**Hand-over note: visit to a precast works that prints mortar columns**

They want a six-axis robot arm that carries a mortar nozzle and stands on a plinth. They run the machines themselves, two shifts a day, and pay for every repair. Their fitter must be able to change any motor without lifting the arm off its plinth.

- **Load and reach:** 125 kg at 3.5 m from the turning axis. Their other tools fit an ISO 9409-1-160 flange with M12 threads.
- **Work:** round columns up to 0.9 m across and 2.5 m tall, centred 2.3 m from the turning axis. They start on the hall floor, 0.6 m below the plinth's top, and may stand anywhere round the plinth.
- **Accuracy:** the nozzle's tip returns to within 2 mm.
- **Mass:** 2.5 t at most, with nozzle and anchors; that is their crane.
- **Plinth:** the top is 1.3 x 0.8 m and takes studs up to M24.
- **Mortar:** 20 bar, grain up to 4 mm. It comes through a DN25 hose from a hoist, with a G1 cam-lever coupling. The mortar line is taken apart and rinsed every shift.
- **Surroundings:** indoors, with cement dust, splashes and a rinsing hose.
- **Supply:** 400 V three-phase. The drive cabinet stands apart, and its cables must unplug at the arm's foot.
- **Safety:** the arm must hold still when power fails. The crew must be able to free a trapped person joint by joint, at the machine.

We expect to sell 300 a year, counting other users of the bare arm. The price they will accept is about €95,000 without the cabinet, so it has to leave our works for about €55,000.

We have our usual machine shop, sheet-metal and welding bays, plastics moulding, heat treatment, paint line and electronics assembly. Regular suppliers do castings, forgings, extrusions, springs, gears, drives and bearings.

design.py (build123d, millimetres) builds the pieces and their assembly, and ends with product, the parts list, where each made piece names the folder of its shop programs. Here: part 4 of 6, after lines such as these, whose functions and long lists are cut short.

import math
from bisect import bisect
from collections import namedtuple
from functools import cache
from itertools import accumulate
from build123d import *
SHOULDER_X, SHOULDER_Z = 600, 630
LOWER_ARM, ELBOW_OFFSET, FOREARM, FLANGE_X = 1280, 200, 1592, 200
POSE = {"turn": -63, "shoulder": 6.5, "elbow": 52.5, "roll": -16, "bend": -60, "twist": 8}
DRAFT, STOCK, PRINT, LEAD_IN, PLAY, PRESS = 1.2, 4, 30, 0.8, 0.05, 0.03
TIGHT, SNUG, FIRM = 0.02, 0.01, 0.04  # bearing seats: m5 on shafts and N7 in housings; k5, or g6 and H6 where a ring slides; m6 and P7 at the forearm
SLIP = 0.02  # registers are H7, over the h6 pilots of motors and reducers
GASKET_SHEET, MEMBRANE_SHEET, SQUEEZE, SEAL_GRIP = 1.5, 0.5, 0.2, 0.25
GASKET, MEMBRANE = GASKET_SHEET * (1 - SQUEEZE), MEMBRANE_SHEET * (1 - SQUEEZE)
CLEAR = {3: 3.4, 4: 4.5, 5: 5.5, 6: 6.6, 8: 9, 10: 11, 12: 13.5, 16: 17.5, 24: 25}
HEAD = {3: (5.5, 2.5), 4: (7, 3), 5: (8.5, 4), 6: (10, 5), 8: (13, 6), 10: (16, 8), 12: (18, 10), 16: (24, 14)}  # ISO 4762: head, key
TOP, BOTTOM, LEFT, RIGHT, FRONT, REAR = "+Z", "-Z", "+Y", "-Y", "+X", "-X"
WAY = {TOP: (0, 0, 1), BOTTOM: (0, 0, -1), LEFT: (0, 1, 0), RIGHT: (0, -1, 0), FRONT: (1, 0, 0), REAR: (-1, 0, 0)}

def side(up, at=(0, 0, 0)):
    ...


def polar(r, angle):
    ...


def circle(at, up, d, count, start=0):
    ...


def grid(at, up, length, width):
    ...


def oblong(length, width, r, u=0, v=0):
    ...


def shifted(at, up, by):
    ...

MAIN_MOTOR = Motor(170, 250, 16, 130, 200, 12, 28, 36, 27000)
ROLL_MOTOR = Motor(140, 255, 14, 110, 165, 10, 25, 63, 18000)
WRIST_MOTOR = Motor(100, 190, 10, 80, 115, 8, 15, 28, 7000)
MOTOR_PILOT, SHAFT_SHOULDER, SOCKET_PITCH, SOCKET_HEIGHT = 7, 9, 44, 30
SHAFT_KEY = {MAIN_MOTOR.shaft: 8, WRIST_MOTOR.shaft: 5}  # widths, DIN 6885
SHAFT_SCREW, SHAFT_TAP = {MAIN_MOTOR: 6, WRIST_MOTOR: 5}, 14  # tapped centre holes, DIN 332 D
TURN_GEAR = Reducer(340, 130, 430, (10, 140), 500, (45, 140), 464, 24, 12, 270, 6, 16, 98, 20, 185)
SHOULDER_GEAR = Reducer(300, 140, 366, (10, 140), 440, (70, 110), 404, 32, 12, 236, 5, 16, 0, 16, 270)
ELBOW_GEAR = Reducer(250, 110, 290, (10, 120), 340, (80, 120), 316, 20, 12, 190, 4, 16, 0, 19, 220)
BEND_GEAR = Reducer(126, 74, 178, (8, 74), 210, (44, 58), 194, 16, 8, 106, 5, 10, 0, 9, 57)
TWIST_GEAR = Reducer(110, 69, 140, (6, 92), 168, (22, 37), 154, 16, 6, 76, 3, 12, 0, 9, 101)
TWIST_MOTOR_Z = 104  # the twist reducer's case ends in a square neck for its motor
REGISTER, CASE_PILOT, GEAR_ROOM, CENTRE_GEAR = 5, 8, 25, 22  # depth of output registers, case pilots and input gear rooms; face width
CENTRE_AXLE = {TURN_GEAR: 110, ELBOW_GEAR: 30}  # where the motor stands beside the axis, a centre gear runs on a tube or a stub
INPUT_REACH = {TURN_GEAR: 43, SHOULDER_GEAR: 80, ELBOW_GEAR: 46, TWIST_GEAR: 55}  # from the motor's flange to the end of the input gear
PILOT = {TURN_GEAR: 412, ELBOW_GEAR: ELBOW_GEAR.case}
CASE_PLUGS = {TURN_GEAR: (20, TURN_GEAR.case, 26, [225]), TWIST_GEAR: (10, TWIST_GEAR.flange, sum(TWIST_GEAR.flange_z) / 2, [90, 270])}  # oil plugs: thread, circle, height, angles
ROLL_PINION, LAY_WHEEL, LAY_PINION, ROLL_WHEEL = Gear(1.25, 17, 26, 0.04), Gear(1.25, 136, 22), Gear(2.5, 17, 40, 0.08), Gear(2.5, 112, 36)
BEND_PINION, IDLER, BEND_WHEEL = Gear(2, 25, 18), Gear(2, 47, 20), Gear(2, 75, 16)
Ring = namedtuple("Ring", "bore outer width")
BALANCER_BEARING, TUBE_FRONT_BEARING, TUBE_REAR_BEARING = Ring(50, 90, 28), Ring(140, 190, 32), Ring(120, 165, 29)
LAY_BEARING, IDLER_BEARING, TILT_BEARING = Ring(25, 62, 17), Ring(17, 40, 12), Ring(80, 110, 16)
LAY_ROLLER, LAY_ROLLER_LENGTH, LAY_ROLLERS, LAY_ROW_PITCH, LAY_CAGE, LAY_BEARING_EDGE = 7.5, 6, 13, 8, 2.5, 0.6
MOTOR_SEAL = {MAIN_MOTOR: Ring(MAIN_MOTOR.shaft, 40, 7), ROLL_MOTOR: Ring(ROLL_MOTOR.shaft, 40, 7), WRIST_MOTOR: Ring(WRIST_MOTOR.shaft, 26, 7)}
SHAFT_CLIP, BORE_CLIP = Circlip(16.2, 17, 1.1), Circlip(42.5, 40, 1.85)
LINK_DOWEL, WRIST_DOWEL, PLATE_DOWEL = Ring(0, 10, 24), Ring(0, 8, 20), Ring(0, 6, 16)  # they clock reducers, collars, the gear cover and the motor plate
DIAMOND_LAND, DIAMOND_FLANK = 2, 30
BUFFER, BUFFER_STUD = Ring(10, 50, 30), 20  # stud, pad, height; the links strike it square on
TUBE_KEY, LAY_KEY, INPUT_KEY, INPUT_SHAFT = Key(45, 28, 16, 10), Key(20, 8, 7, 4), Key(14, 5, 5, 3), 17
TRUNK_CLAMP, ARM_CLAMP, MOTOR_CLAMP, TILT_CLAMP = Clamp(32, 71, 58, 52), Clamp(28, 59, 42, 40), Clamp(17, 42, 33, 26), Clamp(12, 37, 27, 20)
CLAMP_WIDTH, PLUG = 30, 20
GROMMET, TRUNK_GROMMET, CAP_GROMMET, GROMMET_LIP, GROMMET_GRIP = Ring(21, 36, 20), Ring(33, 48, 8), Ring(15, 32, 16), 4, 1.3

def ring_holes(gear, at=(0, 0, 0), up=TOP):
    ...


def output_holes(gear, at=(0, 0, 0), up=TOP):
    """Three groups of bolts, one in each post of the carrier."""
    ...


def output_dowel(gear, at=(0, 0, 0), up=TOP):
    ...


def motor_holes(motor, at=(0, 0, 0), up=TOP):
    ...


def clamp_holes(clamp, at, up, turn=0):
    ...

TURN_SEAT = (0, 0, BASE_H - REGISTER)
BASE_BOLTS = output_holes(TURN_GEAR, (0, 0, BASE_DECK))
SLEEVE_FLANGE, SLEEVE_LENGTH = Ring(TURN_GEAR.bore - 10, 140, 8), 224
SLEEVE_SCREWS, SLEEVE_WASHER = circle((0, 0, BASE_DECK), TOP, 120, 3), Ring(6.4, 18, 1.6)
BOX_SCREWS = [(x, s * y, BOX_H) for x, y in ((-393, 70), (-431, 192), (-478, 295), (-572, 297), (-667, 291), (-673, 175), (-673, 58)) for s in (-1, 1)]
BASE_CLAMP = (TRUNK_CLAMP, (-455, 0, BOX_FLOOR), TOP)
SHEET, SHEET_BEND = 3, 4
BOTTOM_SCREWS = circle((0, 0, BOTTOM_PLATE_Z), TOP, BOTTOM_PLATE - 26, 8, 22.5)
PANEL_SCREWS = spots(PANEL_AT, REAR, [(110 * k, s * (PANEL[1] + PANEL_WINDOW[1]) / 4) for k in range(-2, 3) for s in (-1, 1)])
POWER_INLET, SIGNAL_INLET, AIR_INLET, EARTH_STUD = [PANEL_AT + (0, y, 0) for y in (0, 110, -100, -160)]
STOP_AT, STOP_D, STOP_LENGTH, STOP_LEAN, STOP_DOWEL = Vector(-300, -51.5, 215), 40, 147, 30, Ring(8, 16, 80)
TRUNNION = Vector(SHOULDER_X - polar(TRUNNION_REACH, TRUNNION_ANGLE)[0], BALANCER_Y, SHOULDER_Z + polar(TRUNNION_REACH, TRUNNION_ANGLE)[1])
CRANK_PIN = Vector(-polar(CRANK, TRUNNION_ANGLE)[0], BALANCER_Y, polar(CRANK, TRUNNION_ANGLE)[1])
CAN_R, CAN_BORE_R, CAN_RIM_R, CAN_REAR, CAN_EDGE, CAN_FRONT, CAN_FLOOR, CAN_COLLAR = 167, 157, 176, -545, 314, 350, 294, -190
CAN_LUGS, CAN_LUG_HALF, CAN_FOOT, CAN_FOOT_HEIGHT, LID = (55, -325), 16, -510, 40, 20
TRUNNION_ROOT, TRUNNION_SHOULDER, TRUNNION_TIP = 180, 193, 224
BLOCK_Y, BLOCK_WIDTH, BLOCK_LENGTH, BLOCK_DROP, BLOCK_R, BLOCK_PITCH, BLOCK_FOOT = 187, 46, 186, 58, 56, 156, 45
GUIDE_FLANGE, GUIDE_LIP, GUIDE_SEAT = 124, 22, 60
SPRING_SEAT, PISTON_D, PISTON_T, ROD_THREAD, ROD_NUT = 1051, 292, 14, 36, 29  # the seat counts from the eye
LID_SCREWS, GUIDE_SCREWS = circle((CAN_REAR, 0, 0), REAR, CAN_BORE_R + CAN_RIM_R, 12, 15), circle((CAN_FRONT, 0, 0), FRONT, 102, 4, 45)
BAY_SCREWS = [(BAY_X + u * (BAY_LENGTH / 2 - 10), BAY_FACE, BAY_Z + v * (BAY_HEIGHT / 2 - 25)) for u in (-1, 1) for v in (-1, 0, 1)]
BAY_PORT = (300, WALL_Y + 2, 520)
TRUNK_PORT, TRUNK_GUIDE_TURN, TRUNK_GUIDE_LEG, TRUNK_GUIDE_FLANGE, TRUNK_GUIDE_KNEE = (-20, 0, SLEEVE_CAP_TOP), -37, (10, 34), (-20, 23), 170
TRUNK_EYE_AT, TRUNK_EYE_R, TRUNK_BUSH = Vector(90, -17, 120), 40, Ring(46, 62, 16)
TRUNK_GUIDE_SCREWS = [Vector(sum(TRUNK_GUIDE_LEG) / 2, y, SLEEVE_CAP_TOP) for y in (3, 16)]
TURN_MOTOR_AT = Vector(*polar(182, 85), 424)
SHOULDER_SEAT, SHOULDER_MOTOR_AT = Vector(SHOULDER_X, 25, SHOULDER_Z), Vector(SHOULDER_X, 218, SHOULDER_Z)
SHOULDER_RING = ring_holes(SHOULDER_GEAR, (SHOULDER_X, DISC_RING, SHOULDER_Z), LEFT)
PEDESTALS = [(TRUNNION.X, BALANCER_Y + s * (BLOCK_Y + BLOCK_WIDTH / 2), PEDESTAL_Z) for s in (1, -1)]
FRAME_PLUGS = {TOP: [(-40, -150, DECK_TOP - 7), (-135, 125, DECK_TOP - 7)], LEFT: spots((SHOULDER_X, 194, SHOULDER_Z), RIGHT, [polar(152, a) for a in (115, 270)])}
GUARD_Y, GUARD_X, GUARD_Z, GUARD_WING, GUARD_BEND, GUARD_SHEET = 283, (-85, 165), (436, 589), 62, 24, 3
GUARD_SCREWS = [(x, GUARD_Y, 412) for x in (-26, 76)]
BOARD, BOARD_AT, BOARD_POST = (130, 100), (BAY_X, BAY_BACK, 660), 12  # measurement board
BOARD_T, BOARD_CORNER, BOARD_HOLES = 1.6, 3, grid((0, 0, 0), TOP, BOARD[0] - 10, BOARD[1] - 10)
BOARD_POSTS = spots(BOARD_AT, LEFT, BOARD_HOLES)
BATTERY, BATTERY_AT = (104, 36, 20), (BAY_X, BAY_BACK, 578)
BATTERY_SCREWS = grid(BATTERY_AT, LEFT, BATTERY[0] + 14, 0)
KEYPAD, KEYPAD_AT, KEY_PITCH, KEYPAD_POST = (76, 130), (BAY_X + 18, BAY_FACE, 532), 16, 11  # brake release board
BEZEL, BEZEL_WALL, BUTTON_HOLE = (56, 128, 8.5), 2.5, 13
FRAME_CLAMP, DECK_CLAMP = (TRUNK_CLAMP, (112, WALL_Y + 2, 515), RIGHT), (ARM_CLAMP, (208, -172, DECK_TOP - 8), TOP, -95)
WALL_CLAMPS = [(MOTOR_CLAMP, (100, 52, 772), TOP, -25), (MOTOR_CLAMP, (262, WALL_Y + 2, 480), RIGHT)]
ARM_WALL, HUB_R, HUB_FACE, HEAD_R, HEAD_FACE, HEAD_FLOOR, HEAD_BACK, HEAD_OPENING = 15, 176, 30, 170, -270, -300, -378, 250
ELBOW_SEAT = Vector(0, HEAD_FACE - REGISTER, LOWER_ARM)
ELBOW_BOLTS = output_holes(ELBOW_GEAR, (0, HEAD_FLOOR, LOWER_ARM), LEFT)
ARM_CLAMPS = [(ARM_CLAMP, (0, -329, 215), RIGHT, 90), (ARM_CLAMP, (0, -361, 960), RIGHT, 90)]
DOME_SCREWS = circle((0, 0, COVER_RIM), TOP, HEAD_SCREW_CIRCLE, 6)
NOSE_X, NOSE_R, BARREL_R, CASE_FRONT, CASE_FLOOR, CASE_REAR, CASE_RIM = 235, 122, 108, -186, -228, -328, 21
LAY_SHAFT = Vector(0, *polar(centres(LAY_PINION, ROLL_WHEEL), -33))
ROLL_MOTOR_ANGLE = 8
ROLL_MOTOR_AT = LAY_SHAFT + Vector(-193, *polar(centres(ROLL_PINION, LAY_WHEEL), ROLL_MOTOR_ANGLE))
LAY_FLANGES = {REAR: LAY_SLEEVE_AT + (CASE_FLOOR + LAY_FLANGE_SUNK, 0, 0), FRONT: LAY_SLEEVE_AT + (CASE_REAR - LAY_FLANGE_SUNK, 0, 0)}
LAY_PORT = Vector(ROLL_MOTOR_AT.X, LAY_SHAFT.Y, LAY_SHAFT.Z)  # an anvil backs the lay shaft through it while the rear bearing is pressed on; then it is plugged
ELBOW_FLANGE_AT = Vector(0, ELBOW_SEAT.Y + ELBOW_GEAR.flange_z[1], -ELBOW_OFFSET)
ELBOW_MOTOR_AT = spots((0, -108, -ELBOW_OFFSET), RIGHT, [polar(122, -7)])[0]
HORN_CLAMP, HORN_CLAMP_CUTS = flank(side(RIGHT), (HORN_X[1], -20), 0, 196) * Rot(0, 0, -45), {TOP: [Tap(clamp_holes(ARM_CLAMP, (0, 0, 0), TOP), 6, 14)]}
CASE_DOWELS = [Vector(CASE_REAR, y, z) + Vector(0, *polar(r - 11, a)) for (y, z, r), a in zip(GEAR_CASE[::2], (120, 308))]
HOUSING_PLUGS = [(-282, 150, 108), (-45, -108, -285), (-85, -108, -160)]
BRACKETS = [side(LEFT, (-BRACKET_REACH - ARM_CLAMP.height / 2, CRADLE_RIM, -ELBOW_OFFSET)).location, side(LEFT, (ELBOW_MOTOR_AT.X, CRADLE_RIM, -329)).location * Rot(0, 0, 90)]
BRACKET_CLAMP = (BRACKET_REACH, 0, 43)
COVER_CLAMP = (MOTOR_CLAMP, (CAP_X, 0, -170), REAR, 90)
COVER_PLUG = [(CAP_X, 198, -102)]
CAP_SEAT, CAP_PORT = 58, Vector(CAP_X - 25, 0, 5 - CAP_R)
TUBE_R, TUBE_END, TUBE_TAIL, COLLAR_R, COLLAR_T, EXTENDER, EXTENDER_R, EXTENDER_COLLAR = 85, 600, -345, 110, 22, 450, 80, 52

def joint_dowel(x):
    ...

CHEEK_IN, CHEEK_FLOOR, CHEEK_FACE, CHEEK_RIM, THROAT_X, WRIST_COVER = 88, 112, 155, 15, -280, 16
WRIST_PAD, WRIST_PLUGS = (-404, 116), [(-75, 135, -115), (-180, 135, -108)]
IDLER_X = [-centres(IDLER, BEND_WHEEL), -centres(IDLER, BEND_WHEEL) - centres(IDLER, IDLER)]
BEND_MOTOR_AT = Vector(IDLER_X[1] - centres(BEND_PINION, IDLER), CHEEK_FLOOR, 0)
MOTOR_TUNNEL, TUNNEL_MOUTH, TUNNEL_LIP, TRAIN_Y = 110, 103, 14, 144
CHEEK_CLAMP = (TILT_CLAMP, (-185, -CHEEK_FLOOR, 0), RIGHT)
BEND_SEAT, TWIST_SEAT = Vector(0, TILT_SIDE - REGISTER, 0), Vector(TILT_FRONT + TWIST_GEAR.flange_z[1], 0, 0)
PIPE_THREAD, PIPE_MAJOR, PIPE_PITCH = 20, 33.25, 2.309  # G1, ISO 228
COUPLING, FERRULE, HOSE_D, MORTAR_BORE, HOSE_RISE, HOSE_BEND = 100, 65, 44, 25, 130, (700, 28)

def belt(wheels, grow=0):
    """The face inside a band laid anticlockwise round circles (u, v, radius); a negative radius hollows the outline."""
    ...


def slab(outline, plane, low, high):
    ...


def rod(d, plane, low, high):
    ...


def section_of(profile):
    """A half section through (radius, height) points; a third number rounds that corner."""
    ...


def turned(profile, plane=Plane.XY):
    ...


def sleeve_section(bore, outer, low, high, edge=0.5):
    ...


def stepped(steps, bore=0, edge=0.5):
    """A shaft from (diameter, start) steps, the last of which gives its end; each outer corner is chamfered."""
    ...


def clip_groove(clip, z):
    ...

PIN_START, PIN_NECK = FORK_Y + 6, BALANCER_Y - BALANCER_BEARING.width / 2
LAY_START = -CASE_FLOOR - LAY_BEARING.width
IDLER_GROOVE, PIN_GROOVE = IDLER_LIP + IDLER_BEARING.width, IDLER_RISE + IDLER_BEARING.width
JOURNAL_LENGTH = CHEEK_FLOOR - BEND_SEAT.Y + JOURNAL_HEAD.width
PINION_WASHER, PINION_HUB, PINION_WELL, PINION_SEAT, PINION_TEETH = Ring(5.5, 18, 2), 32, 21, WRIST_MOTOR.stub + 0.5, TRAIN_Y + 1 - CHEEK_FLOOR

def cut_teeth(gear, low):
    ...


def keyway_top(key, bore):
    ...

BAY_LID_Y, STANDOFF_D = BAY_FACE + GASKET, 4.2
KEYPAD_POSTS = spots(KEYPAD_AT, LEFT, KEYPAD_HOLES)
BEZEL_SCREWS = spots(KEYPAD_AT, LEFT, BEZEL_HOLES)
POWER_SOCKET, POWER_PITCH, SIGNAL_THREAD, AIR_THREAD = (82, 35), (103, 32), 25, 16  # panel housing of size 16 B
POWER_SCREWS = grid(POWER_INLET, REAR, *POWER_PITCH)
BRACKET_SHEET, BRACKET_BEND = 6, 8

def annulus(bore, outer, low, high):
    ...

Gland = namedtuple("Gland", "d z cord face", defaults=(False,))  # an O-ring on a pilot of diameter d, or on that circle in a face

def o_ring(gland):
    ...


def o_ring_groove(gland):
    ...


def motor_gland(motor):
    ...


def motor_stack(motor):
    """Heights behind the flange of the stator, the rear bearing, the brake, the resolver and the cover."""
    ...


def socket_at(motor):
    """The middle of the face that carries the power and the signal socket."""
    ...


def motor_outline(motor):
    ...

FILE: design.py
@cache
def motor_housing(motor):
    front, back, brake, resolver, end = motor_stack(motor)
    with BuildPart() as housing:
        extrude(motor_outline(motor), amount=end)
        notch = motor.side - motor.circle / math.sqrt(2) + HEAD[motor.screw][0] + 3
        add([slab(belt(oblong(notch, notch, motor.screw * 0.8, p.X, p.Y)), Plane.XY, end, -motor.flange) for p in grid((0, 0, 0), TOP, motor.side, motor.side)], mode=Mode.SUBTRACT)
        add(rod(motor.pilot - 0.02, Plane.XY, 0, MOTOR_PILOT))
        add(o_ring_groove(motor_gland(motor)), mode=Mode.SUBTRACT)
        add(rod(MOTOR_SEAL[motor].outer, Plane.XY, MOTOR_PILOT - MOTOR_SEAL[motor].width, MOTOR_PILOT), mode=Mode.SUBTRACT)
        add([rod(CLEAR[motor.screw], side(TOP, p), -motor.flange, 0) for p in motor_holes(motor)], mode=Mode.SUBTRACT)
        for d, low, high in ((motor.shaft + 0.2, end, MOTOR_PILOT), (motor.side * 0.8, back, front), (motor.shaft * 2.2, back - 12, front + 12), (motor.side * 0.74, end, brake)):
            add(rod(d, Plane.XY, low, high), mode=Mode.SUBTRACT)
        if motor is ROLL_MOTOR:
            add([slab(belt(oblong(10, 14, 3, -motor.side / 2, v)), Plane.XY, end, -motor.flange) for v in (-17, 17)], mode=Mode.SUBTRACT)
        add(motor_sockets(motor), mode=Mode.SUBTRACT)
    return housing.part


@cache
def motor_sockets(motor):
    face = side(FRONT, socket_at(motor))
    with BuildPart() as sockets:
        if motor is WRIST_MOTOR:
            add(slab(belt(oblong(40, 32, 2)), face, -14, 0))
        else:
            add(slab(belt(oblong(84, 50, 6)), face, -SOCKET_HEIGHT, -12))
            add([rod(23, side(FRONT, p), -12, 0) for p in grid(socket_at(motor), FRONT, SOCKET_PITCH, 0)])
    return sockets.part


@cache
def motor_stator(motor):
    front, back, *_ = motor_stack(motor)
    return annulus(motor.side * 0.48, motor.side * 0.8, back + 4, front - 4)


@cache
def motor_bearing(motor):
    return annulus(motor.shaft + PLAY, motor.shaft * 2.2, 0, 12)


def motor_bearings(motor, places):
    front, back, *_ = motor_stack(motor)
    return [place * Pos(0, 0, z) * motor_bearing(motor) for place in places for z in (front, back - 12)]


@cache
def motor_brake(motor):
    _, _, high, low, _ = motor_stack(motor)
    bore, disc, outer = motor.shaft / 2 + 2, motor.side * 0.3 + 1, motor.side * 0.37
    return turned([(bore, low), (outer, low), (outer, high), (bore, high), (bore, high - 4), (disc, high - 4), (disc, high - 9), (bore, high - 9)])


@cache
def motor_resolver(motor):
    *_, high, low = motor_stack(motor)
    return annulus(motor.shaft + 1, 52, low, high)


@cache
def motor_cover(motor):
    end = motor_stack(motor)[-1]
    with BuildPart() as cover:
        with BuildSketch(Plane.XY.offset(end)) as outline:
            RegularPolygon(motor.side / 2 - 1, 8, major_radius=False, rotation=22.5)
            fillet(outline.vertices(), 12)
        extrude(amount=-motor.length - end)
        fillet(cover.edges().group_by(Axis.Z)[0], 6)
        add(rod(motor.side * 0.7, Plane.XY, 5 - motor.length, end), mode=Mode.SUBTRACT)
        screw_head = [annulus(8.5, 11, -motor.length, 3 - motor.length), hexagon(4, -motor.length, 2.5 - motor.length)]
        add([cut.moved(Pos(p)) for p in circle((0, 0, 0), TOP, motor.side * 0.8, 4, 45) for cut in screw_head], mode=Mode.SUBTRACT)
    return cover.part


def shaft_key(d, low, high, play=0):
    return Solid.make_box(d / 2 + 2 + play, SHAFT_KEY[d] + play, high - low, Plane((0, -(SHAFT_KEY[d] + play) / 2, low)))


@cache
def motor_rotor(motor, pinion=None, teeth_from=0):
    front, back, brake, _, end = motor_stack(motor)
    with BuildPart() as rotor:
        add([rod(motor.shaft, Plane.XY, end, teeth_from - 4 if pinion else motor.stub), rod(motor.side * 0.48 - 2, Plane.XY, back + 10, front - 10),
             rod(motor.side * 0.6, Plane.XY, brake - 8.8, brake - 4.2)])
        if pinion:
            add([rod(pinion.module * (pinion.teeth + 2), Plane.XY, teeth_from, teeth_from + pinion.width), rod(min(17, motor.shaft), Plane.XY, 0, teeth_from)])
            cut_teeth(pinion, teeth_from)
        else:
            add([shaft_key(motor.shaft, 12, motor.stub - 2), rod(motor.shaft + 5, Plane.XY, MOTOR_PILOT + 0.5, SHAFT_SHOULDER)])
            add(rod(SHAFT_SCREW[motor], Plane.XY, motor.stub - SHAFT_TAP, motor.stub), mode=Mode.SUBTRACT)
    return rotor.part


@cache
def motor_o_ring(motor):
    return o_ring(motor_gland(motor))


@cache
def motor_seal(motor):
    return Pos(0, 0, MOTOR_PILOT - MOTOR_SEAL[motor].width) * shaft_seal(MOTOR_SEAL[motor])


def case_gland(gear):
    if gear in PILOT:
        return Gland(PILOT[gear] + 7, gear.case_z[1], 2.5, True)
    return Gland(gear.case, gear.flange_z[0] - 5 if gear is BEND_GEAR else gear.flange_z[1] + 5, 3 if gear is SHOULDER_GEAR else 2)


def carrier_gland(gear):
    return Gland(gear.output, REGISTER / 2, 2)


def reducer_stack(gear):
    """Heights of the two main bearings, which have the cycloid discs between them."""
    low, high, width = (round(gear.length * share) for share in (0.38, 0.68, 0.16))
    return low - width, low, high, high + width


def reducer_rounds(gear):
    """Diameters of the main bearings' bore, the pin ring and the main bearings' seat in the case."""
    return round(gear.output * 0.96), round((3 * gear.output + gear.case) / 4), (gear.output + gear.case) / 2


def sun_d(gear):
    return CENTRE_AXLE[gear] + 20 if gear in CENTRE_AXLE else 2 * gear.sun


def crank_circle(gear):
    return (CENTRE_AXLE[gear] + gear.output) / 2 if gear in CENTRE_AXLE else round(gear.output * 0.44)


def case_plug_places(gear):
    _, d, z, angles = CASE_PLUGS[gear]
    return [Rot(0, 0, angle) * side(FRONT, (d / 2 - 0.5, 0, z)).location for angle in angles]


def case_plugs(gear, place):
    d = CASE_PLUGS[gear][0]
    plug = rod(d, Plane.XY, -8, 0) - hexagon(d / 2, -4, 0)
    return [place * at * plug for at in case_plug_places(gear)]


def crank_places(gear):
    return [side(TOP, p) for p in circle((0, 0, 0), TOP, crank_circle(gear), 3, 90)]


def carrier_posts(gear, low, high, play=0):
    holes = output_holes(gear)
    with BuildSketch() as posts:
        for k in range(0, len(holes), gear.group):
            SlotArc(Edge.make_three_point_arc(holes[k], holes[k + 1], holes[k + gear.group - 1]), gear.bolt * 1.5 + 2 * play)
    return [slab(post, Plane.XY, low, high) for post in posts.faces()]


def bolt_seat(gear):
    return gear.length - gear.bolt * (1 if gear is BEND_GEAR else 1.5)


def reducer_case(gear):
    (low, high), (under, over) = gear.case_z, gear.flange_z
    (_, ring_low, ring_high, _), (_, pins, seat) = reducer_stack(gear), reducer_rounds(gear)
    holes, room = [side(TOP, p) for p in ring_holes(gear)], gear.length + (14 if gear is TWIST_GEAR else 30)
    with BuildPart() as case:
        add(rod(gear.case - 0.04, Plane.XY, low, high))
        if gear is TURN_GEAR:
            add([rod(gear.flange, Plane.XY, over - 14, over), rod(gear.ring - 14, Plane.XY, under, over), *[rod(gear.flange - gear.ring - 2, hole, under, over) for hole in holes]])
        else:
            add(rod(gear.flange, Plane.XY, under, over))
        if gear in CASE_PLUGS:
            d = CASE_PLUGS[gear][0]
            add([turned([(0, -24), (d / 4, -24), (d / 4, -8), (d / 2, -8), (d / 2, 1), (0, 1)], Plane(at)) for at in case_plug_places(gear)], mode=Mode.SUBTRACT)
        if gear in PILOT:
            add(rod(PILOT[gear] - 0.04, Plane.XY, high, high + CASE_PILOT))
            add(rod(PILOT[gear] - 6, Plane.XY, gear.length, room), mode=Mode.SUBTRACT)
        add(o_ring_groove(case_gland(gear)), mode=Mode.SUBTRACT)
        for d, start, end in ((seat, 0, ring_low), (pins, ring_low, ring_high), (seat, ring_high, room)):
            add(rod(d, Plane.XY, start, end), mode=Mode.SUBTRACT)
        add([rod(gear.ring_screw if gear is SHOULDER_GEAR else CLEAR[gear.ring_screw], hole, under, over) for hole in holes], mode=Mode.SUBTRACT)
        if gear is TWIST_GEAR:
            add(slab(motor_outline(WRIST_MOTOR), Plane.XY, high, TWIST_MOTOR_Z))
            add([rod(WRIST_MOTOR.pilot, Plane.XY, room, TWIST_MOTOR_Z), *[rod(WRIST_MOTOR.screw, side(TOP, p), TWIST_MOTOR_Z - 18, TWIST_MOTOR_Z) for p in motor_holes(WRIST_MOTOR)]], mode=Mode.SUBTRACT)
    return case.part


def reducer_carrier(gear):
    (first, low, high, last), journal = reducer_stack(gear), reducer_rounds(gear)[0]
    holes = [side(TOP, p) for p in output_holes(gear)]
    with BuildPart() as carrier:
        add([rod(gear.output - 0.04, Plane.XY, 0, low), rod(gear.output - 0.04, Plane.XY, high, gear.length), *carrier_posts(gear, low, high)])
        add(annulus(journal - PLAY, gear.case, first - PLAY, last + PLAY), mode=Mode.SUBTRACT)
        add([rod(gear.output / 10, place, first, last + 2) for place in crank_places(gear)], mode=Mode.SUBTRACT)
        add([rod(crank_circle(gear) - sun_d(gear) + 2, place, last + 2, gear.length) for place in crank_places(gear)], mode=Mode.SUBTRACT)
        add(rod(sun_d(gear) + 4 * PLAY, Plane.XY, last + 2 if gear in CENTRE_AXLE else first, gear.length), mode=Mode.SUBTRACT)
        if gear in CENTRE_AXLE:
            top = gear.case_z[1] + GEAR_ROOM
            add([rod(CENTRE_AXLE[gear], Plane.XY, 0, top + (18 if gear.bore else -2)), rod(CENTRE_AXLE[gear] + 8, Plane.XY, top - 4 + PLAY, top - 2)])
        if gear.bore:
            add(rod(gear.bore, Plane.XY, 0, 2 * gear.length), mode=Mode.SUBTRACT)
        pin = WRIST_DOWEL if gear in (BEND_GEAR, TWIST_GEAR) else LINK_DOWEL
        add(rod(pin.outer + SLIP, side(TOP, *output_dowel(gear)), 0, pin.width / 2 + 1), mode=Mode.SUBTRACT)
        if gear in (SHOULDER_GEAR, BEND_GEAR):
            add(o_ring_groove(carrier_gland(gear)), mode=Mode.SUBTRACT)
            add([rod(CLEAR[gear.bolt], hole, 0, gear.length) for hole in holes], mode=Mode.SUBTRACT)
            add([rod(HEAD[gear.bolt][0] + 1, hole, bolt_seat(gear), gear.length) for hole in holes], mode=Mode.SUBTRACT)
        else:
            add([rod(gear.bolt, hole, 0, gear.bolt * 2.25) for hole in holes], mode=Mode.SUBTRACT)
    return carrier.part


def reducer_bearings(gear, place):
    (first, low, high, _), (bore, _, outer) = reducer_stack(gear), reducer_rounds(gear)
    bearing = annulus(bore, outer, 0, low - first)
    return [place * Pos(0, 0, z) * bearing for z in (first, high)]


def reducer_seal(gear, place):
    low = gear.case_z[0] + 1
    return place * Pos(0, 0, low) * shaft_seal(Ring(gear.output - 0.04, reducer_rounds(gear)[2], min(reducer_stack(gear)[0] - low - 1, 12)))


def reducer_discs(gear, place):
    _, low, high, _ = reducer_stack(gear)
    width = (high - low - 1) / 2
    with BuildPart() as disc:
        add(annulus(sun_d(gear) + 8, reducer_rounds(gear)[1] - 1, 0, width))
        add([*carrier_posts(gear, 0, width, 1), *[rod(gear.output / 10, crank, 0, width) for crank in crank_places(gear)]], mode=Mode.SUBTRACT)
    return [place * Pos(0, 0, z) * disc.part for z in (low, high - width)]


def reducer_cranks(gear, place):
    first, *_, last = reducer_stack(gear)
    with BuildPart() as crank:
        add([rod(gear.output / 10, Plane.XY, first, last + 2), rod(crank_circle(gear) - sun_d(gear) - 0.4, Plane.XY, last + 2, gear.length)])
    return [place * at.location * crank.part for at in crank_places(gear)]


def centre_gear(gear, motor_offset):
    with BuildPart() as wheel:
        add(annulus(CENTRE_AXLE[gear] + PLAY, 2 * (motor_offset - gear.sun) - 0.4, gear.length + PLAY, gear.case_z[1] + GEAR_ROOM - 4))
        add(annulus(CENTRE_AXLE[gear] + PLAY, sun_d(gear), reducer_stack(gear)[3] + 3, gear.length + PLAY))
    return wheel.part


def input_gear(gear, motor):
    """The reducer's input gear, keyed and screwed on the motor's shaft; heights count from the motor's flange."""
    reach = INPUT_REACH[gear]
    with BuildPart() as pinion:
        add([rod(motor.shaft + 10, Plane.XY, SHAFT_SHOULDER + 0.5, motor.stub + 3), rod(2 * gear.sun, Plane.XY, reach - CENTRE_GEAR if gear in CENTRE_AXLE else motor.stub, reach)])
        add([rod(motor.shaft, Plane.XY, 0, motor.stub), shaft_key(motor.shaft, 0, motor.stub, 0.04), rod(CLEAR[SHAFT_SCREW[motor]], Plane.XY, 0, reach)], mode=Mode.SUBTRACT)
    return pinion.part


def bend_input_shaft():
    (first, _, high, _), face = reducer_stack(BEND_GEAR), Plane.XY.offset(BEND_SEAT.Y - TRAIN_Y)
    with BuildPart() as shaft:
        add([rod(sun_d(BEND_GEAR), face, first + PLAY, TRAIN_Y - BEND_SEAT.Y), rod(sun_d(BEND_GEAR) + 5, face, high - 3, high - PLAY), rod(INPUT_SHAFT - SLIP, Plane.XY, 0, BEND_WHEEL.width + 3)])
        add(rod(INPUT_SHAFT + 6, Plane.XY, -1.5, 0))
        add(clip_groove(SHAFT_CLIP, BEND_WHEEL.width), mode=Mode.SUBTRACT)
        add(Solid.make_box(keyway_top(INPUT_KEY, INPUT_SHAFT) - 0.3, INPUT_KEY.width, INPUT_KEY.length, Plane((0, -INPUT_KEY.width / 2, 1))))
    return shaft.part


def raceway(size, taper, play=0):
    """The path of the rolling elements, which stops short of both faces of the bearing."""
    a, wall, w = size.bore / 2 + play, (size.outer - size.bore) / 2, size.width
    if taper:
        return [(a + wall * 0.6, w * 0.04), (a + wall * 0.84, w * 0.8)]
    return [(a + wall * 0.66, w * 0.2 - play), (a + wall * 0.8, w * 0.36), (a + wall * 0.8, w * 0.64), (a + wall * 0.66, w * 0.8 + play)]


@cache
def outer_ring(size, taper=False):
    track, width = raceway(size, taper, 0.03), size.width * (0.8 if taper else 1)
    return turned([(track[0][0], 0), (size.outer / 2, 0, 0.6), (size.outer / 2, width, 0.6), *([] if taper else [(track[-1][0], width)]), *track[::-1]])


@cache
def inner_ring(size, taper=False):
    track, land = raceway(size, taper), size.bore / 2 + (size.outer - size.bore) * 0.16
    start = [(size.bore / 2, track[0][1], 0.6)] if taper else [(size.bore / 2, 0, 0.6), (land, 0), (land, track[0][1])]
    return turned([*start, *track, (land, track[-1][1]), (land, size.width), (size.bore / 2, size.width, 0.6)])


LAY_ROLLER_R = (LAY_BEARING.bore + LAY_BEARING.outer) / 4
LAY_RACE_R = math.hypot(LAY_ROLLER_R + LAY_ROLLER / 2, (LAY_ROW_PITCH + LAY_ROLLER_LENGTH) / 2)


def make_lay_bearing_outer_ring():
    with BuildPart() as ring:
        revolve(section_of(sleeve_section(2 * LAY_ROLLER_R, LAY_BEARING.outer, 0, LAY_BEARING.width, LAY_BEARING_EDGE)), Axis.Z)
        with Locations((0, 0, LAY_BEARING.width / 2)):
            Sphere(LAY_RACE_R + PLAY, mode=Mode.SUBTRACT)
    return ring.part


def make_lay_bearing_inner_ring():
    with BuildPart() as ring:
        revolve(section_of(sleeve_section(LAY_BEARING.bore, 2 * LAY_ROLLER_R - 0.8 * LAY_ROLLER, 0, LAY_BEARING.width, LAY_BEARING_EDGE)), Axis.Z)
        with Locations((0, 0, LAY_BEARING.width / 2)):
            Cylinder(LAY_ROLLER_R + 1, LAY_CAGE)
            Cylinder(LAY_BEARING.bore / 2, LAY_CAGE, mode=Mode.SUBTRACT)
            with Locations((0, 0, -LAY_ROW_PITCH / 2), (0, 0, LAY_ROW_PITCH / 2)), PolarLocations(LAY_ROLLER_R, LAY_ROLLERS):
                Cylinder(LAY_ROLLER / 2, LAY_ROLLER_LENGTH)
    return ring.part


def shaft_seal(size):
    a, wall, w = size.bore / 2, (size.outer + SEAL_GRIP - size.bore) / 2, size.width
    return turned([(a + wall * u, w * v) for u, v in ((0.25, 0), (1, 0), (1, 1), (0.75, 1), (0.75, 0.3), (0.4, 0.3), (0.4, 0.95), (0.25, 0.95), (0, 0.75), (0, 0.68), (0.25, 0.3))])


def hexagon(across, low, high):
    return slab(Face(Wire.make_polygon([polar(across / math.sqrt(3), 60 * k) for k in range(6)])), Plane.XY, low, high)


@cache
def cap_screw(d, length):
    head, key = HEAD[d]
    with BuildPart() as screw:
        add(turned([(0, -length), (d / 2, -length), (d / 2, 0), (head / 2, 0), (head / 2, d * 0.9), (head / 2 - d * 0.1, d), (0, d)]))
        add(hexagon(key, d * 0.45, d), mode=Mode.SUBTRACT)
    return screw.part


@cache
def nut(d, across, height):
    return hexagon(across, 0, height) - rod(d, Plane.XY, 0, height)

def locknut(size):
    with BuildPart() as ring:
        revolve(section_of(sleeve_section(size.bore, size.outer, 0, size.width, 1)), Axis.Z)
        with PolarLocations(size.outer / 2, 4):
            Box(10, 12, 3 * size.width, mode=Mode.SUBTRACT)
    return ring.part


EXTERNAL_CIRCLIP_T = 1  # ring thickness
EXTERNAL_CIRCLIP_LUG = 3.8  # height of the lugs, across the ring
EXTERNAL_CIRCLIP_B = 2.3  # ring's width opposite the gap
EXTERNAL_CIRCLIP_HOLE = 1.7  # plier holes
EXTERNAL_CIRCLIP_WIDE = 3.4  # width of a lug, along the ring
EXTERNAL_CIRCLIP_GROOVE = 16.2  # groove diameter
EXTERNAL_CIRCLIP_GAP = 3.3  # gap between the lugs, fitted


def make_external_circlip_ring():
    inner = EXTERNAL_CIRCLIP_GROOVE / 2  # it sits on the groove's floor
    across = EXTERNAL_CIRCLIP_GAP / 2 + EXTERNAL_CIRCLIP_WIDE / 2  # from the middle to a plier hole
    with BuildPart() as ring:
        with BuildSketch() as flat:
            with Locations((0, 0.2 * EXTERNAL_CIRCLIP_B)):
                Circle(inner + 0.8 * EXTERNAL_CIRCLIP_B)  # off centre: the ring thins towards its lugs
            with Locations((-across, -0.6 * inner), (across, -0.6 * inner)):
                Rectangle(EXTERNAL_CIRCLIP_WIDE, inner + EXTERNAL_CIRCLIP_LUG, align=(Align.CENTER, Align.MAX))
            Circle(inner + EXTERNAL_CIRCLIP_LUG, mode=Mode.INTERSECT)
            Circle(inner, mode=Mode.SUBTRACT)
            Rectangle(EXTERNAL_CIRCLIP_GAP, inner + 2 * EXTERNAL_CIRCLIP_LUG, align=(Align.CENTER, Align.MAX), mode=Mode.SUBTRACT)
            fillet(flat.vertices(), 0.15 * EXTERNAL_CIRCLIP_B)
            down = math.sqrt((inner + EXTERNAL_CIRCLIP_LUG - EXTERNAL_CIRCLIP_HOLE) ** 2 - across**2)
            with Locations((-across, -down), (across, -down)):
                Circle(EXTERNAL_CIRCLIP_HOLE / 2, mode=Mode.SUBTRACT)  # for the pliers
        extrude(amount=EXTERNAL_CIRCLIP_T)
    return ring.part


INTERNAL_CIRCLIP_T = 1.75  # ring thickness
INTERNAL_CIRCLIP_LUG = 5.8  # height of the lugs, across the ring
INTERNAL_CIRCLIP_B = 3.9  # ring's width opposite the gap
INTERNAL_CIRCLIP_HOLE = 2.5  # plier holes
INTERNAL_CIRCLIP_GROOVE = 42.5  # groove diameter
INTERNAL_CIRCLIP_GAP = 7.0  # gap between the lugs, fitted


def make_internal_circlip_ring():
    outer = INTERNAL_CIRCLIP_GROOVE / 2  # it presses on the groove's floor
    reach, across = outer - INTERNAL_CIRCLIP_LUG + INTERNAL_CIRCLIP_HOLE, INTERNAL_CIRCLIP_GAP / 2 + INTERNAL_CIRCLIP_HOLE  # a plier hole from the middle of the ring, and of the gap
    turn = math.asin(across / reach)
    with BuildPart() as ring:
        with BuildSketch() as flat:
            Circle(outer + INTERNAL_CIRCLIP_B)
            with Locations((0, -0.2 * INTERNAL_CIRCLIP_B)):
                Circle(outer - 0.8 * INTERNAL_CIRCLIP_B, mode=Mode.SUBTRACT)  # off centre: the ring thins towards its lugs
            with Locations(Location((0, 0, 0), (0, 0, math.degrees(turn)))):
                with Locations((-INTERNAL_CIRCLIP_GAP / 4, -outer)):
                    Rectangle(2 * INTERNAL_CIRCLIP_HOLE + INTERNAL_CIRCLIP_GAP / 2, 2 * INTERNAL_CIRCLIP_LUG)
            mirror(about=Plane.YZ)
            Circle(outer, mode=Mode.INTERSECT)
            Rectangle(INTERNAL_CIRCLIP_GAP, 2 * outer, align=(Align.CENTER, Align.MAX), mode=Mode.SUBTRACT)
            fillet(flat.vertices(), 0.2 * INTERNAL_CIRCLIP_B)
            with Locations(*[(side * across, -reach * math.cos(turn)) for side in (-1, 1)]):
                Circle(INTERNAL_CIRCLIP_HOLE / 2, mode=Mode.SUBTRACT)  # for the pliers
        extrude(amount=INTERNAL_CIRCLIP_T)
    return ring.part


GREASE_NIPPLE_D = 6  # thread, major diameter
GREASE_NIPPLE_DEEP = 5.5  # length of the thread
GREASE_NIPPLE_AF = 7  # hexagon, across flats
GREASE_NIPPLE_BODY = 3  # height of the hexagon
GREASE_NIPPLE_ANGLE = 0  # the head's lean from the thread's axis
GREASE_NIPPLE_Z = 3  # height at which the head's axis leaves the thread's
GREASE_NIPPLE_OUT = 0  # along the head's axis to its foot
GREASE_NIPPLE_HEAD = 6.5  # diameter of the head's bead, which the coupler grips


def make_grease_nipple_nipple():
    lean = math.radians(GREASE_NIPPLE_ANGLE)
    along = (math.sin(lean), 0, math.cos(lean))
    with BuildPart() as nipple:
        Cylinder(GREASE_NIPPLE_D / 2, GREASE_NIPPLE_DEEP, align=(Align.CENTER, Align.CENTER, Align.MAX))
        chamfer(nipple.edges().group_by(Axis.Z)[0], 0.6)
        with BuildSketch():
            RegularPolygon(GREASE_NIPPLE_AF / 2, 6, major_radius=False, rotation=30)  # a flat faces +x
        extrude(amount=GREASE_NIPPLE_BODY)
        with BuildSketch(Plane(origin=(0, 0, GREASE_NIPPLE_Z), x_dir=(along[2], 0, -along[0]), z_dir=(0, -1, 0))):  # half the head
            f = GREASE_NIPPLE_OUT
            Polygon((0, 0), (3, 0), (3, f), (2.45, f + 1.4), (2.45, f + 2.8), (GREASE_NIPPLE_HEAD / 2, f + 3.8), (GREASE_NIPPLE_HEAD / 2, f + 4.9), (1.6, f + 7.5), (0, f + 7.5), align=None)
        revolve(axis=Axis((0, 0, GREASE_NIPPLE_Z), along))
        with Locations(Plane(origin=(0, 0, GREASE_NIPPLE_Z), x_dir=(along[2], 0, -along[0]), z_dir=along).offset(GREASE_NIPPLE_OUT + 7.5)):
            Cylinder(1, 1, mode=Mode.SUBTRACT)
            with Locations((0, 0, -0.9)):
                Sphere(0.9)  # the ball that closes it
        with Locations((0, 0, -GREASE_NIPPLE_DEEP)):
            Cylinder(1.25, GREASE_NIPPLE_DEEP + GREASE_NIPPLE_Z, align=(Align.CENTER, Align.CENTER, Align.MIN), mode=Mode.SUBTRACT)
    return nipple.part


@cache
def dowel(size):
    return turned(stepped([(size.outer, 0), (0, size.width)], 0, size.outer / 10))


def dowels(places, size):
    return [place * Pos(0, 0, -size.width / 2) * dowel(size) for place in places]


@cache
def diamond_pin(size):
    """A round press-fit shank under z = 0, and a head whose two lands bear along y and leave room along x."""
    half, head, land = size.width / 2, size.outer - PLAY, DIAMOND_LAND / 2
    corner = math.sqrt(head ** 2 / 4 - land ** 2)
    flank = [(land, -size.outer), (size.outer, 0), (land, size.outer), (land, corner), (land + corner * math.tan(math.radians(DIAMOND_FLANK)), 0), (land, -corner)]
    with BuildPart() as pin:
        revolve(section_of(stepped([(size.outer + TIGHT, -half), (head, 0), (0, half)], 0, size.outer / 10)), Axis.Z)
        with BuildSketch(), PolarLocations(0, 2):
            Polygon(*flank, align=None)
        extrude(amount=half, mode=Mode.SUBTRACT)
    return pin.part


def pin_facing(frame, up, at, centre):
    """The place of a diamond pin whose room lies along the line to what centres the joint."""
    return frame * Plane(at, x_dir=Vector(centre) - Vector(at), z_dir=WAY[up]).location


def carrier_pin(place, gear):
    return pin_facing(place, TOP, *output_dowel(gear), (0, 0, 0))


def parallel_key(key):
    return slab(belt([(s * (key.length - key.width) / 2, 0, key.width / 2) for s in (1, -1)]), Plane.XY, -key.depth, key.height - key.depth)


@cache
def oil_plug():
    return turned([(0, -14), (PLUG / 2, -14), (PLUG / 2, 0), (12.5, 0), (12.5, 4), (0, 4)]) - hexagon(10, -3.5, 4)


@cache
def eye_bolt():
    with BuildPart() as bolt:
        add(turned([(0, -17), (5, -17), (5, 0), (12.5, 0), (11, 8), (0, 8)]))
        add(Solid.make_torus(17.5, 5, side(LEFT, (0, 0, 23))))
    return bolt.part


@cache
def buffer(size=BUFFER, stud=BUFFER_STUD):
    return turned([(0, -stud), (size.bore / 2, -stud), (size.bore / 2, 0), (size.outer / 2, 0), (size.outer / 2, size.width, size.width / 8), (0, size.width)])


@cache
def block_clamp(clamp):
    with BuildPart() as block:
        add(slab(belt(oblong(CLAMP_WIDTH, clamp.length, 3)), Plane.XY, 0, clamp.height))
        add([rod(clamp.bore, side(FRONT, (0, 0, clamp.height / 2)), -20, 20), *[rod(CLEAR[6], side(TOP, p), 0, clamp.height) for p in clamp_holes(clamp, (0, 0, 0), TOP)]], mode=Mode.SUBTRACT)
    return block.part


@cache
def board_post():
    return hexagon(5.5, 0, BOARD_POST) + rod(3, Plane.XY, -6, 0) - rod(3, Plane.XY, BOARD_POST - 7, BOARD_POST)


@cache
def clinch_standoff():
    length = KEYPAD_POST + SHEET
    return rod(STANDOFF_D + PRESS, Plane.XY, 0, length) - rod(3, Plane.XY, length - 7, length)


def battery_pack():
    with BuildPart() as pack:
        add([slab(belt(oblong(*BATTERY[:2], 8)), Plane.XY, 0, BATTERY[2]), slab(belt(oblong(BATTERY[0] + 26, 14, 5)), Plane.XY, 0, 3)])
        add([rod(CLEAR[4], side(TOP, p), 0, 3) for p in grid((0, 0, 0), TOP, BATTERY[0] + 14, 0)], mode=Mode.SUBTRACT)
    return pack.part


def power_socket():
    length, width = POWER_SOCKET
    with BuildPart() as socket:
        add([slab(belt(oblong(length - 1, width - 1, 3)), Plane.XY, -24, 0), slab(belt(oblong(115, 45, 5)), Plane.XY, 0, 5), slab(belt(oblong(93, 43, 6)), Plane.XY, 0, 29)])
        add(slab(belt(oblong(length, width, 3)), Plane.XY, 12, 29), mode=Mode.SUBTRACT)
        add([rod(CLEAR[4], side(TOP, p), 0, 5) for p in grid((0, 0, 0), TOP, *POWER_PITCH)], mode=Mode.SUBTRACT)
    return socket.part


@cache
def bulkhead(thread, bore):
    with BuildPart() as socket:
        add([rod(thread, Plane.XY, -14, 0), hexagon(thread + 5, 0, 5), rod(thread - 2, Plane.XY, 0, 24)])
        add(rod(bore, Plane.XY, 8 if bore > 10 else -14, 24), mode=Mode.SUBTRACT)
    return socket.part


def grommet(size):
    bore, r, lip = size.bore / 2, size.outer / 2 + GROMMET_GRIP, GROMMET_LIP
    return turned([(bore, -size.width, 2), (r, -size.width), (r, 0), (r + lip, 0), (r + lip, lip, 2), (bore, lip, 2)])


def trunk_bush():
    bore, r, half, sheet = TRUNK_BUSH.bore / 2, TRUNK_BUSH.outer / 2, TRUNK_BUSH.width / 2, BRACKET_SHEET / 2
    return turned([(bore, -half, 7), (r, -half), (r, sheet), (r + 3, sheet), (r + 3, half, 2), (bore, half, 7)])


def mortar_coupling():
    """The cam-lever coupling, with its hose tail and the ferrule that is swaged over the hose."""
    bore, tail, end = MORTAR_BORE / 2 - 2, MORTAR_BORE / 2, COUPLING + FERRULE
    with BuildPart() as coupling:
        add(turned([(PIPE_MAJOR / 2, 0), (22, 0), (22, 26), (27, 32), (27, 76), (21, 80), (21, COUPLING - 4), (HOSE_D / 2 + 3, COUPLING - 4), (HOSE_D / 2 + 3, end), (HOSE_D / 2, end),
                    (HOSE_D / 2, COUPLING), (tail, COUPLING), (tail, end), (bore, end), (bore, PIPE_THREAD), (PIPE_MAJOR / 2, PIPE_THREAD)]))
        for s in (-1, 1):
            add([slab(belt([(s * 29, 64, 9), (s * 37, 30, 5)]), side(RIGHT), -7, 7), slab(belt([(s * 36, 36, 4), (s * 35, -12, 3)]), side(RIGHT), -6, 6)])
    return coupling.part


def mortar_hose():
    """The hose's tail; the length that hangs from the hoist belongs to the site"""
    radius, angle = HOSE_BEND
    with BuildPart() as hose:
        add(annulus(MORTAR_BORE, HOSE_D, 0, FERRULE + HOSE_RISE))
        with BuildSketch(Plane.XY.offset(FERRULE + HOSE_RISE)):
            Circle(HOSE_D / 2)
            Circle(MORTAR_BORE / 2, mode=Mode.SUBTRACT)
        revolve(axis=Axis((-radius, 0, FERRULE + HOSE_RISE), (0, -1, 0)), revolution_arc=angle)
    return hose.part


TURRET = Rot(0, 0, 180)
BASE = TURRET * Rot(0, 0, -POSE["turn"])
ARM = TURRET * Pos(SHOULDER_X, 0, SHOULDER_Z) * Rot(0, POSE["shoulder"], 0)
HOUSING = ARM * Pos(0, 0, LOWER_ARM) * Rot(0, POSE["elbow"], 0) * Pos(0, 0, ELBOW_OFFSET)
TUBE = HOUSING * Rot(POSE["roll"], 0, 0)
WRIST = TUBE * Pos(FOREARM, 0, 0)
TILT = WRIST * Rot(0, POSE["bend"], 0)
TOOL = TILT * Rot(POSE["twist"], 0, 0)
PULL = (TURRET.inverse() * ARM * Pos(CRANK_PIN)).position - TRUNNION
CAN = TURRET * Pos(TRUNNION) * Rot(0, -math.degrees(math.atan2(PULL.Z, PULL.X)), 0)
EYE = CAN * Pos(PULL.length, 0, 0)
SPRING_LENGTH = CAN_FLOOR + SPRING_SEAT - PULL.length


def on(frame, up, at=(0, 0, 0), turn=0):
    return frame * side(up, at).location * Rot(0, 0, turn)


def point(frame, at=(0, 0, 0)):
    return [round(v, 3) for v in (frame * Pos(Vector(at))).position]


def way(frame, along):
    return [round(v, 6) for v in (frame * Pos(Vector(WAY.get(along, along)))).position - frame.position]


def meshing(place, gear, mate_place, mate):
    """The place of a gear, turned so that its teeth stand in the gaps of its mate."""
    there, here = (mate_place.inverse() * place).position, (place.inverse() * mate_place).position
    passed = math.degrees(math.atan2(there.Y, there.X)) * mate.teeth
    return place * Rot(0, 0, math.degrees(math.atan2(here.Y, here.X)) + (passed + 180) / gear.teeth)


def clamp_place(frame, clamp, at, up, turn=0):
    return on(frame, up, at, turn)


MAIN_MOTORS = [on(TURRET, BOTTOM, TURN_MOTOR_AT, 180), on(TURRET, RIGHT, SHOULDER_MOTOR_AT, -90), on(HOUSING, RIGHT, ELBOW_MOTOR_AT, -90)]
ROLL_MOTORS = [on(HOUSING, REAR, ROLL_MOTOR_AT, 90)]
WRIST_MOTORS = [on(WRIST, LEFT, BEND_MOTOR_AT, 180), on(TILT, FRONT, TWIST_SEAT - (TWIST_MOTOR_Z, 0, 0), 180)]
TURN_CASE, TURN_CARRIER = on(TURRET, TOP, TURN_SEAT), on(BASE, TOP, TURN_SEAT)
SHOULDER_CASE, SHOULDER_CARRIER = on(TURRET, LEFT, SHOULDER_SEAT), on(ARM, LEFT, (0, SHOULDER_SEAT.Y, 0))
ELBOW_CASE, ELBOW_CARRIER = on(HOUSING, LEFT, (0, ELBOW_SEAT.Y, -ELBOW_OFFSET)), on(ARM, LEFT, ELBOW_SEAT)
BEND_CASE, BEND_CARRIER = on(WRIST, LEFT, BEND_SEAT), on(TILT, LEFT, BEND_SEAT)
TWIST_CASE, TWIST_CARRIER = on(TILT, REAR, TWIST_SEAT), on(TOOL, REAR, TWIST_SEAT)
ROLL_WHEEL_PLACE = on(TUBE, REAR, turn=-90)
LAY_PLACE = meshing(on(HOUSING, REAR, LAY_SHAFT), LAY_PINION, ROLL_WHEEL_PLACE, ROLL_WHEEL)
BEND_WHEEL_PLACE = on(WRIST, LEFT, (0, TRAIN_Y, 0))
IDLER_PLACES = [meshing(on(WRIST, LEFT, (IDLER_X[0], TRAIN_Y, 0)), IDLER, BEND_WHEEL_PLACE, BEND_WHEEL)]
IDLER_PLACES += [meshing(on(WRIST, LEFT, (IDLER_X[1], TRAIN_Y, 0)), IDLER, IDLER_PLACES[0], IDLER)]
BEND_PINION_PLACE = meshing(WRIST_MOTORS[0], BEND_PINION, IDLER_PLACES[1], IDLER)
BLOCK_PLACES = [TURRET * Pos(TRUNNION) * Rot(0, 0, a) * Pos(0, BLOCK_Y + BLOCK_WIDTH / 2, 0) for a in (0, 180)]
BALANCER_BEARINGS = [*[on(CAN, up, shifted((0, 0, 0), up, TRUNNION_SHOULDER)) for up in (LEFT, RIGHT)], on(EYE, LEFT, (0, -BALANCER_BEARING.width / 2, 0))]
LAY_BEARINGS = [on(HOUSING, REAR, LAY_SHAFT + (x, 0, 0)) for x in (-LAY_START, CASE_REAR)]
LAY_SLEEVES = [on(HOUSING, up, LAY_FLANGES[up], s * ROLL_MOTOR_ANGLE) for up, s in ((REAR, -1), (FRONT, 1))]
PIN_PLACE, SPRING_PLACE = on(ARM, LEFT, (CRANK_PIN.X, 0, CRANK_PIN.Z)), on(EYE, FRONT, (-SPRING_SEAT, 0, 0))
COVER_FRAMES = [WRIST * Rot(a, 0, 0) * Pos(0, CHEEK_FACE + GASKET, 0) for a in (0, 180)]
DOME_PLACE = on(ARM, RIGHT, (0, HEAD_BACK, LOWER_ARM))
BOARD_PLACE = on(TURRET, LEFT, shifted(BOARD_AT, LEFT, BOARD_POST))
KEYPAD_PLACE = on(TURRET, LEFT, shifted(KEYPAD_AT, LEFT, GASKET - KEYPAD_POST - BOARD_T))
TRUNK_CLAMPS = [clamp_place(BASE, *BASE_CLAMP), clamp_place(TURRET, *FRAME_CLAMP)]
BRANCH_CLAMPS = [clamp_place(TURRET, *DECK_CLAMP), *[clamp_place(ARM, *c) for c in ARM_CLAMPS], *[on(HOUSING * b, FRONT, BRACKET_CLAMP) for b in BRACKETS], HOUSING * HORN_CLAMP]
MOTOR_CLAMPS = [clamp_place(HOUSING, *COVER_CLAMP), *[clamp_place(TURRET, *c) for c in WALL_CLAMPS]]
TIE_RING_PLACE = on(TILT, RIGHT, shifted(-BEND_SEAT, RIGHT, JOURNAL_LENGTH), 90)
TILT_CLAMP_PLACE = clamp_place(WRIST, *CHEEK_CLAMP)
PLUG_PLACES = [*[on(TURRET, up, at) for up, points in FRAME_PLUGS.items() for at in points], *[on(HOUSING, LEFT, at) for at in HOUSING_PLUGS], on(HOUSING, REAR, COVER_PLUG[0]),
               *[on(WRIST, BOTTOM, at) for at in WRIST_PLUGS], on(HOUSING, FRONT, LAY_PORT)]
PANEL_FRAME, STOP_PLACE = BASE * Pos(-GASKET, 0, 0), BASE * Pos(STOP_AT) * Rot(-STOP_LEAN, 0, 0)
CAP_FRAME, TRUNK_FRAME = HOUSING * Pos(-GASKET, 0, 0), TURRET * Rot(0, 0, TRUNK_GUIDE_TURN)
GROMMETS = {"Grommet": on(TURRET, RIGHT, BAY_PORT), "Trunk grommet": on(TRUNK_FRAME, TOP, TRUNK_PORT), "Cap grommet": on(CAP_FRAME, BOTTOM, CAP_PORT)}
BEZEL_PLACE = on(TURRET, LEFT, shifted(KEYPAD_AT, LEFT, GASKET + SHEET + MEMBRANE))
DIAMOND_PLACES = [*[carrier_pin(place, gear) for place, gear in ((TURN_CARRIER, TURN_GEAR), (SHOULDER_CARRIER, SHOULDER_GEAR), (ELBOW_CARRIER, ELBOW_GEAR))],
                  pin_facing(HOUSING, REAR, *CASE_DOWELS)]
DOWEL_PLACES = [on(HOUSING, REAR, CASE_DOWELS[1]), *[on(TUBE, FRONT, *joint_dowel(x)) for x in (TUBE_END, TUBE_END + EXTENDER)]]
SHAFT_CLIPS = [*[place * Pos(0, 0, IDLER_GROOVE) for place in IDLER_PLACES], BEND_WHEEL_PLACE * Pos(0, 0, BEND_WHEEL.width)]

Screws = namedtuple("Screws", "body frame up at rise d length")  # rise: from the listed points to the heads


def clamp_screws(body, place, clamp):
    return Screws(body, place, TOP, clamp_holes(clamp, (0, 0, 0), TOP), clamp.height, 6, 5 * math.ceil((clamp.height + 8) / 5))


# Class 12.9 from M10 up and on all reducers, 8.8 elsewhere. Every thread takes a medium locking fluid, which also seals the holes that run through.
SCREWS = {
    "Turn pinion screw": Screws("turn rotor", MAIN_MOTORS[0], TOP, [(0, 0, 0)], INPUT_REACH[TURN_GEAR], SHAFT_SCREW[MAIN_MOTOR], 16),
    "Shoulder pinion screw": Screws("shoulder rotor", MAIN_MOTORS[1], TOP, [(0, 0, 0)], INPUT_REACH[SHOULDER_GEAR], SHAFT_SCREW[MAIN_MOTOR], 55),
    "Elbow pinion screw": Screws("elbow rotor", MAIN_MOTORS[2], TOP, [(0, 0, 0)], INPUT_REACH[ELBOW_GEAR], SHAFT_SCREW[MAIN_MOTOR], 20),
    "Bend pinion screw": Screws("bend rotor", BEND_PINION_PLACE, TOP, [(0, 0, 0)], PINION_SEAT + PINION_WASHER.width, SHAFT_SCREW[WRIST_MOTOR], 12),
    "Twist pinion screw": Screws("twist rotor", WRIST_MOTORS[1], TOP, [(0, 0, 0)], INPUT_REACH[TWIST_GEAR], SHAFT_SCREW[WRIST_MOTOR], 35),
    "Base bolt": Screws("base", BASE, BOTTOM, BASE_BOLTS, 0, 16, 70),
    "Sleeve screw": Screws("base", BASE, BOTTOM, SLEEVE_SCREWS, SLEEVE_FLANGE.width + SLEEVE_WASHER.width, 6, 20),
    "Bottom plate screw": Screws("base", BASE, BOTTOM, BOTTOM_SCREWS, SHEET, 6, 12),
    "Box screw": Screws("base", BASE, TOP, BOX_SCREWS, GASKET + SHEET, 6, 16),
    "Panel screw": Screws("base", PANEL_FRAME, REAR, PANEL_SCREWS, SHEET, 6, 16),
    "Socket screw": Screws("base", PANEL_FRAME, REAR, POWER_SCREWS, SHEET + 5, 4, 12),
    "Earth screw": Screws("base", PANEL_FRAME, REAR, [EARTH_STUD], SHEET, 6, 20),
    "Base clamp screw": clamp_screws("base", TRUNK_CLAMPS[0], TRUNK_CLAMP),
    "Turn ring screw": Screws("turret", TURRET, BOTTOM, ring_holes(TURN_GEAR, TURN_SEAT), -TURN_GEAR.flange_z[0], 12, 120),
    "Trunk guide screw": Screws("turret", TRUNK_FRAME, TOP, TRUNK_GUIDE_SCREWS, 0, 6, 16),
    "Turn motor screw": Screws("turret", MAIN_MOTORS[0], BOTTOM, motor_holes(MAIN_MOTOR), MAIN_MOTOR.flange, 12, 30),
    "Shoulder ring screw": Screws("turret", TURRET, LEFT, SHOULDER_RING, 0, 12, 70),
    "Shoulder motor screw": Screws("turret", MAIN_MOTORS[1], BOTTOM, motor_holes(MAIN_MOTOR), MAIN_MOTOR.flange, 12, 30),
    "Block screw": Screws("turret", TURRET, TOP, [p for at in PEDESTALS for p in grid(at, TOP, BLOCK_PITCH, 0)], BLOCK_FOOT, 16, 70),

    "Guard screw": Screws("turret", TURRET, LEFT, GUARD_SCREWS, GUARD_SHEET, 6, 12),
    "Board cover screw": Screws("turret", TURRET, LEFT, BAY_SCREWS, GASKET + SHEET, 6, 16),
    "Board screw": Screws("turret", TURRET, LEFT, BOARD_POSTS, BOARD_POST + BOARD_T, 3, 6),
    "Battery screw": Screws("turret", TURRET, LEFT, BATTERY_SCREWS, 3, 4, 10),
    "Brake board screw": Screws("turret", TURRET, RIGHT, KEYPAD_POSTS, KEYPAD_POST + BOARD_T - GASKET, 3, 6),
    "Button guard screw": Screws("turret", TURRET, LEFT, BEZEL_SCREWS, GASKET + SHEET + MEMBRANE + BEZEL[2], 3, 12),
    "Frame clamp screw": clamp_screws("turret", TRUNK_CLAMPS[1], TRUNK_CLAMP),
    "Upper wall clamp screw": clamp_screws("turret", MOTOR_CLAMPS[1], MOTOR_CLAMP),
    "Lower wall clamp screw": clamp_screws("turret", MOTOR_CLAMPS[2], MOTOR_CLAMP),
    "Deck clamp screw": clamp_screws("turret", BRANCH_CLAMPS[0], ARM_CLAMP),
    "Lid screw": Screws("balancer", CAN, REAR, LID_SCREWS, LID, 8, 35),
    "Guide screw": Screws("balancer", CAN, FRONT, GUIDE_SCREWS, GUIDE_LIP, 8, 35),
    "Shoulder bolt": Screws("lower arm", ARM, LEFT, output_holes(SHOULDER_GEAR, (0, SHOULDER_SEAT.Y, 0), LEFT), bolt_seat(SHOULDER_GEAR), 16, 140),
    "Pin screw": Screws("lower arm", PIN_PLACE, BOTTOM, [(0, 0, PIN_START)], 0, 16, 140),
    "Elbow bolt": Screws("lower arm", ARM, RIGHT, ELBOW_BOLTS, 0, 16, 55),
    "Elbow cover screw": Screws("lower arm", DOME_PLACE, TOP, DOME_SCREWS, 0, 6, 20),
    "Lower clamp screw": clamp_screws("lower arm", BRANCH_CLAMPS[1], ARM_CLAMP),
    "Upper clamp screw": clamp_screws("lower arm", BRANCH_CLAMPS[2], ARM_CLAMP),
    "Elbow ring screw": Screws("arm housing", HOUSING, RIGHT, ring_holes(ELBOW_GEAR, ELBOW_FLANGE_AT, LEFT), ELBOW_GEAR.flange_z[1] - ELBOW_GEAR.flange_z[0], 12, 60),
    "Elbow motor screw": Screws("arm housing", MAIN_MOTORS[2], BOTTOM, motor_holes(MAIN_MOTOR), MAIN_MOTOR.flange, 12, 30),
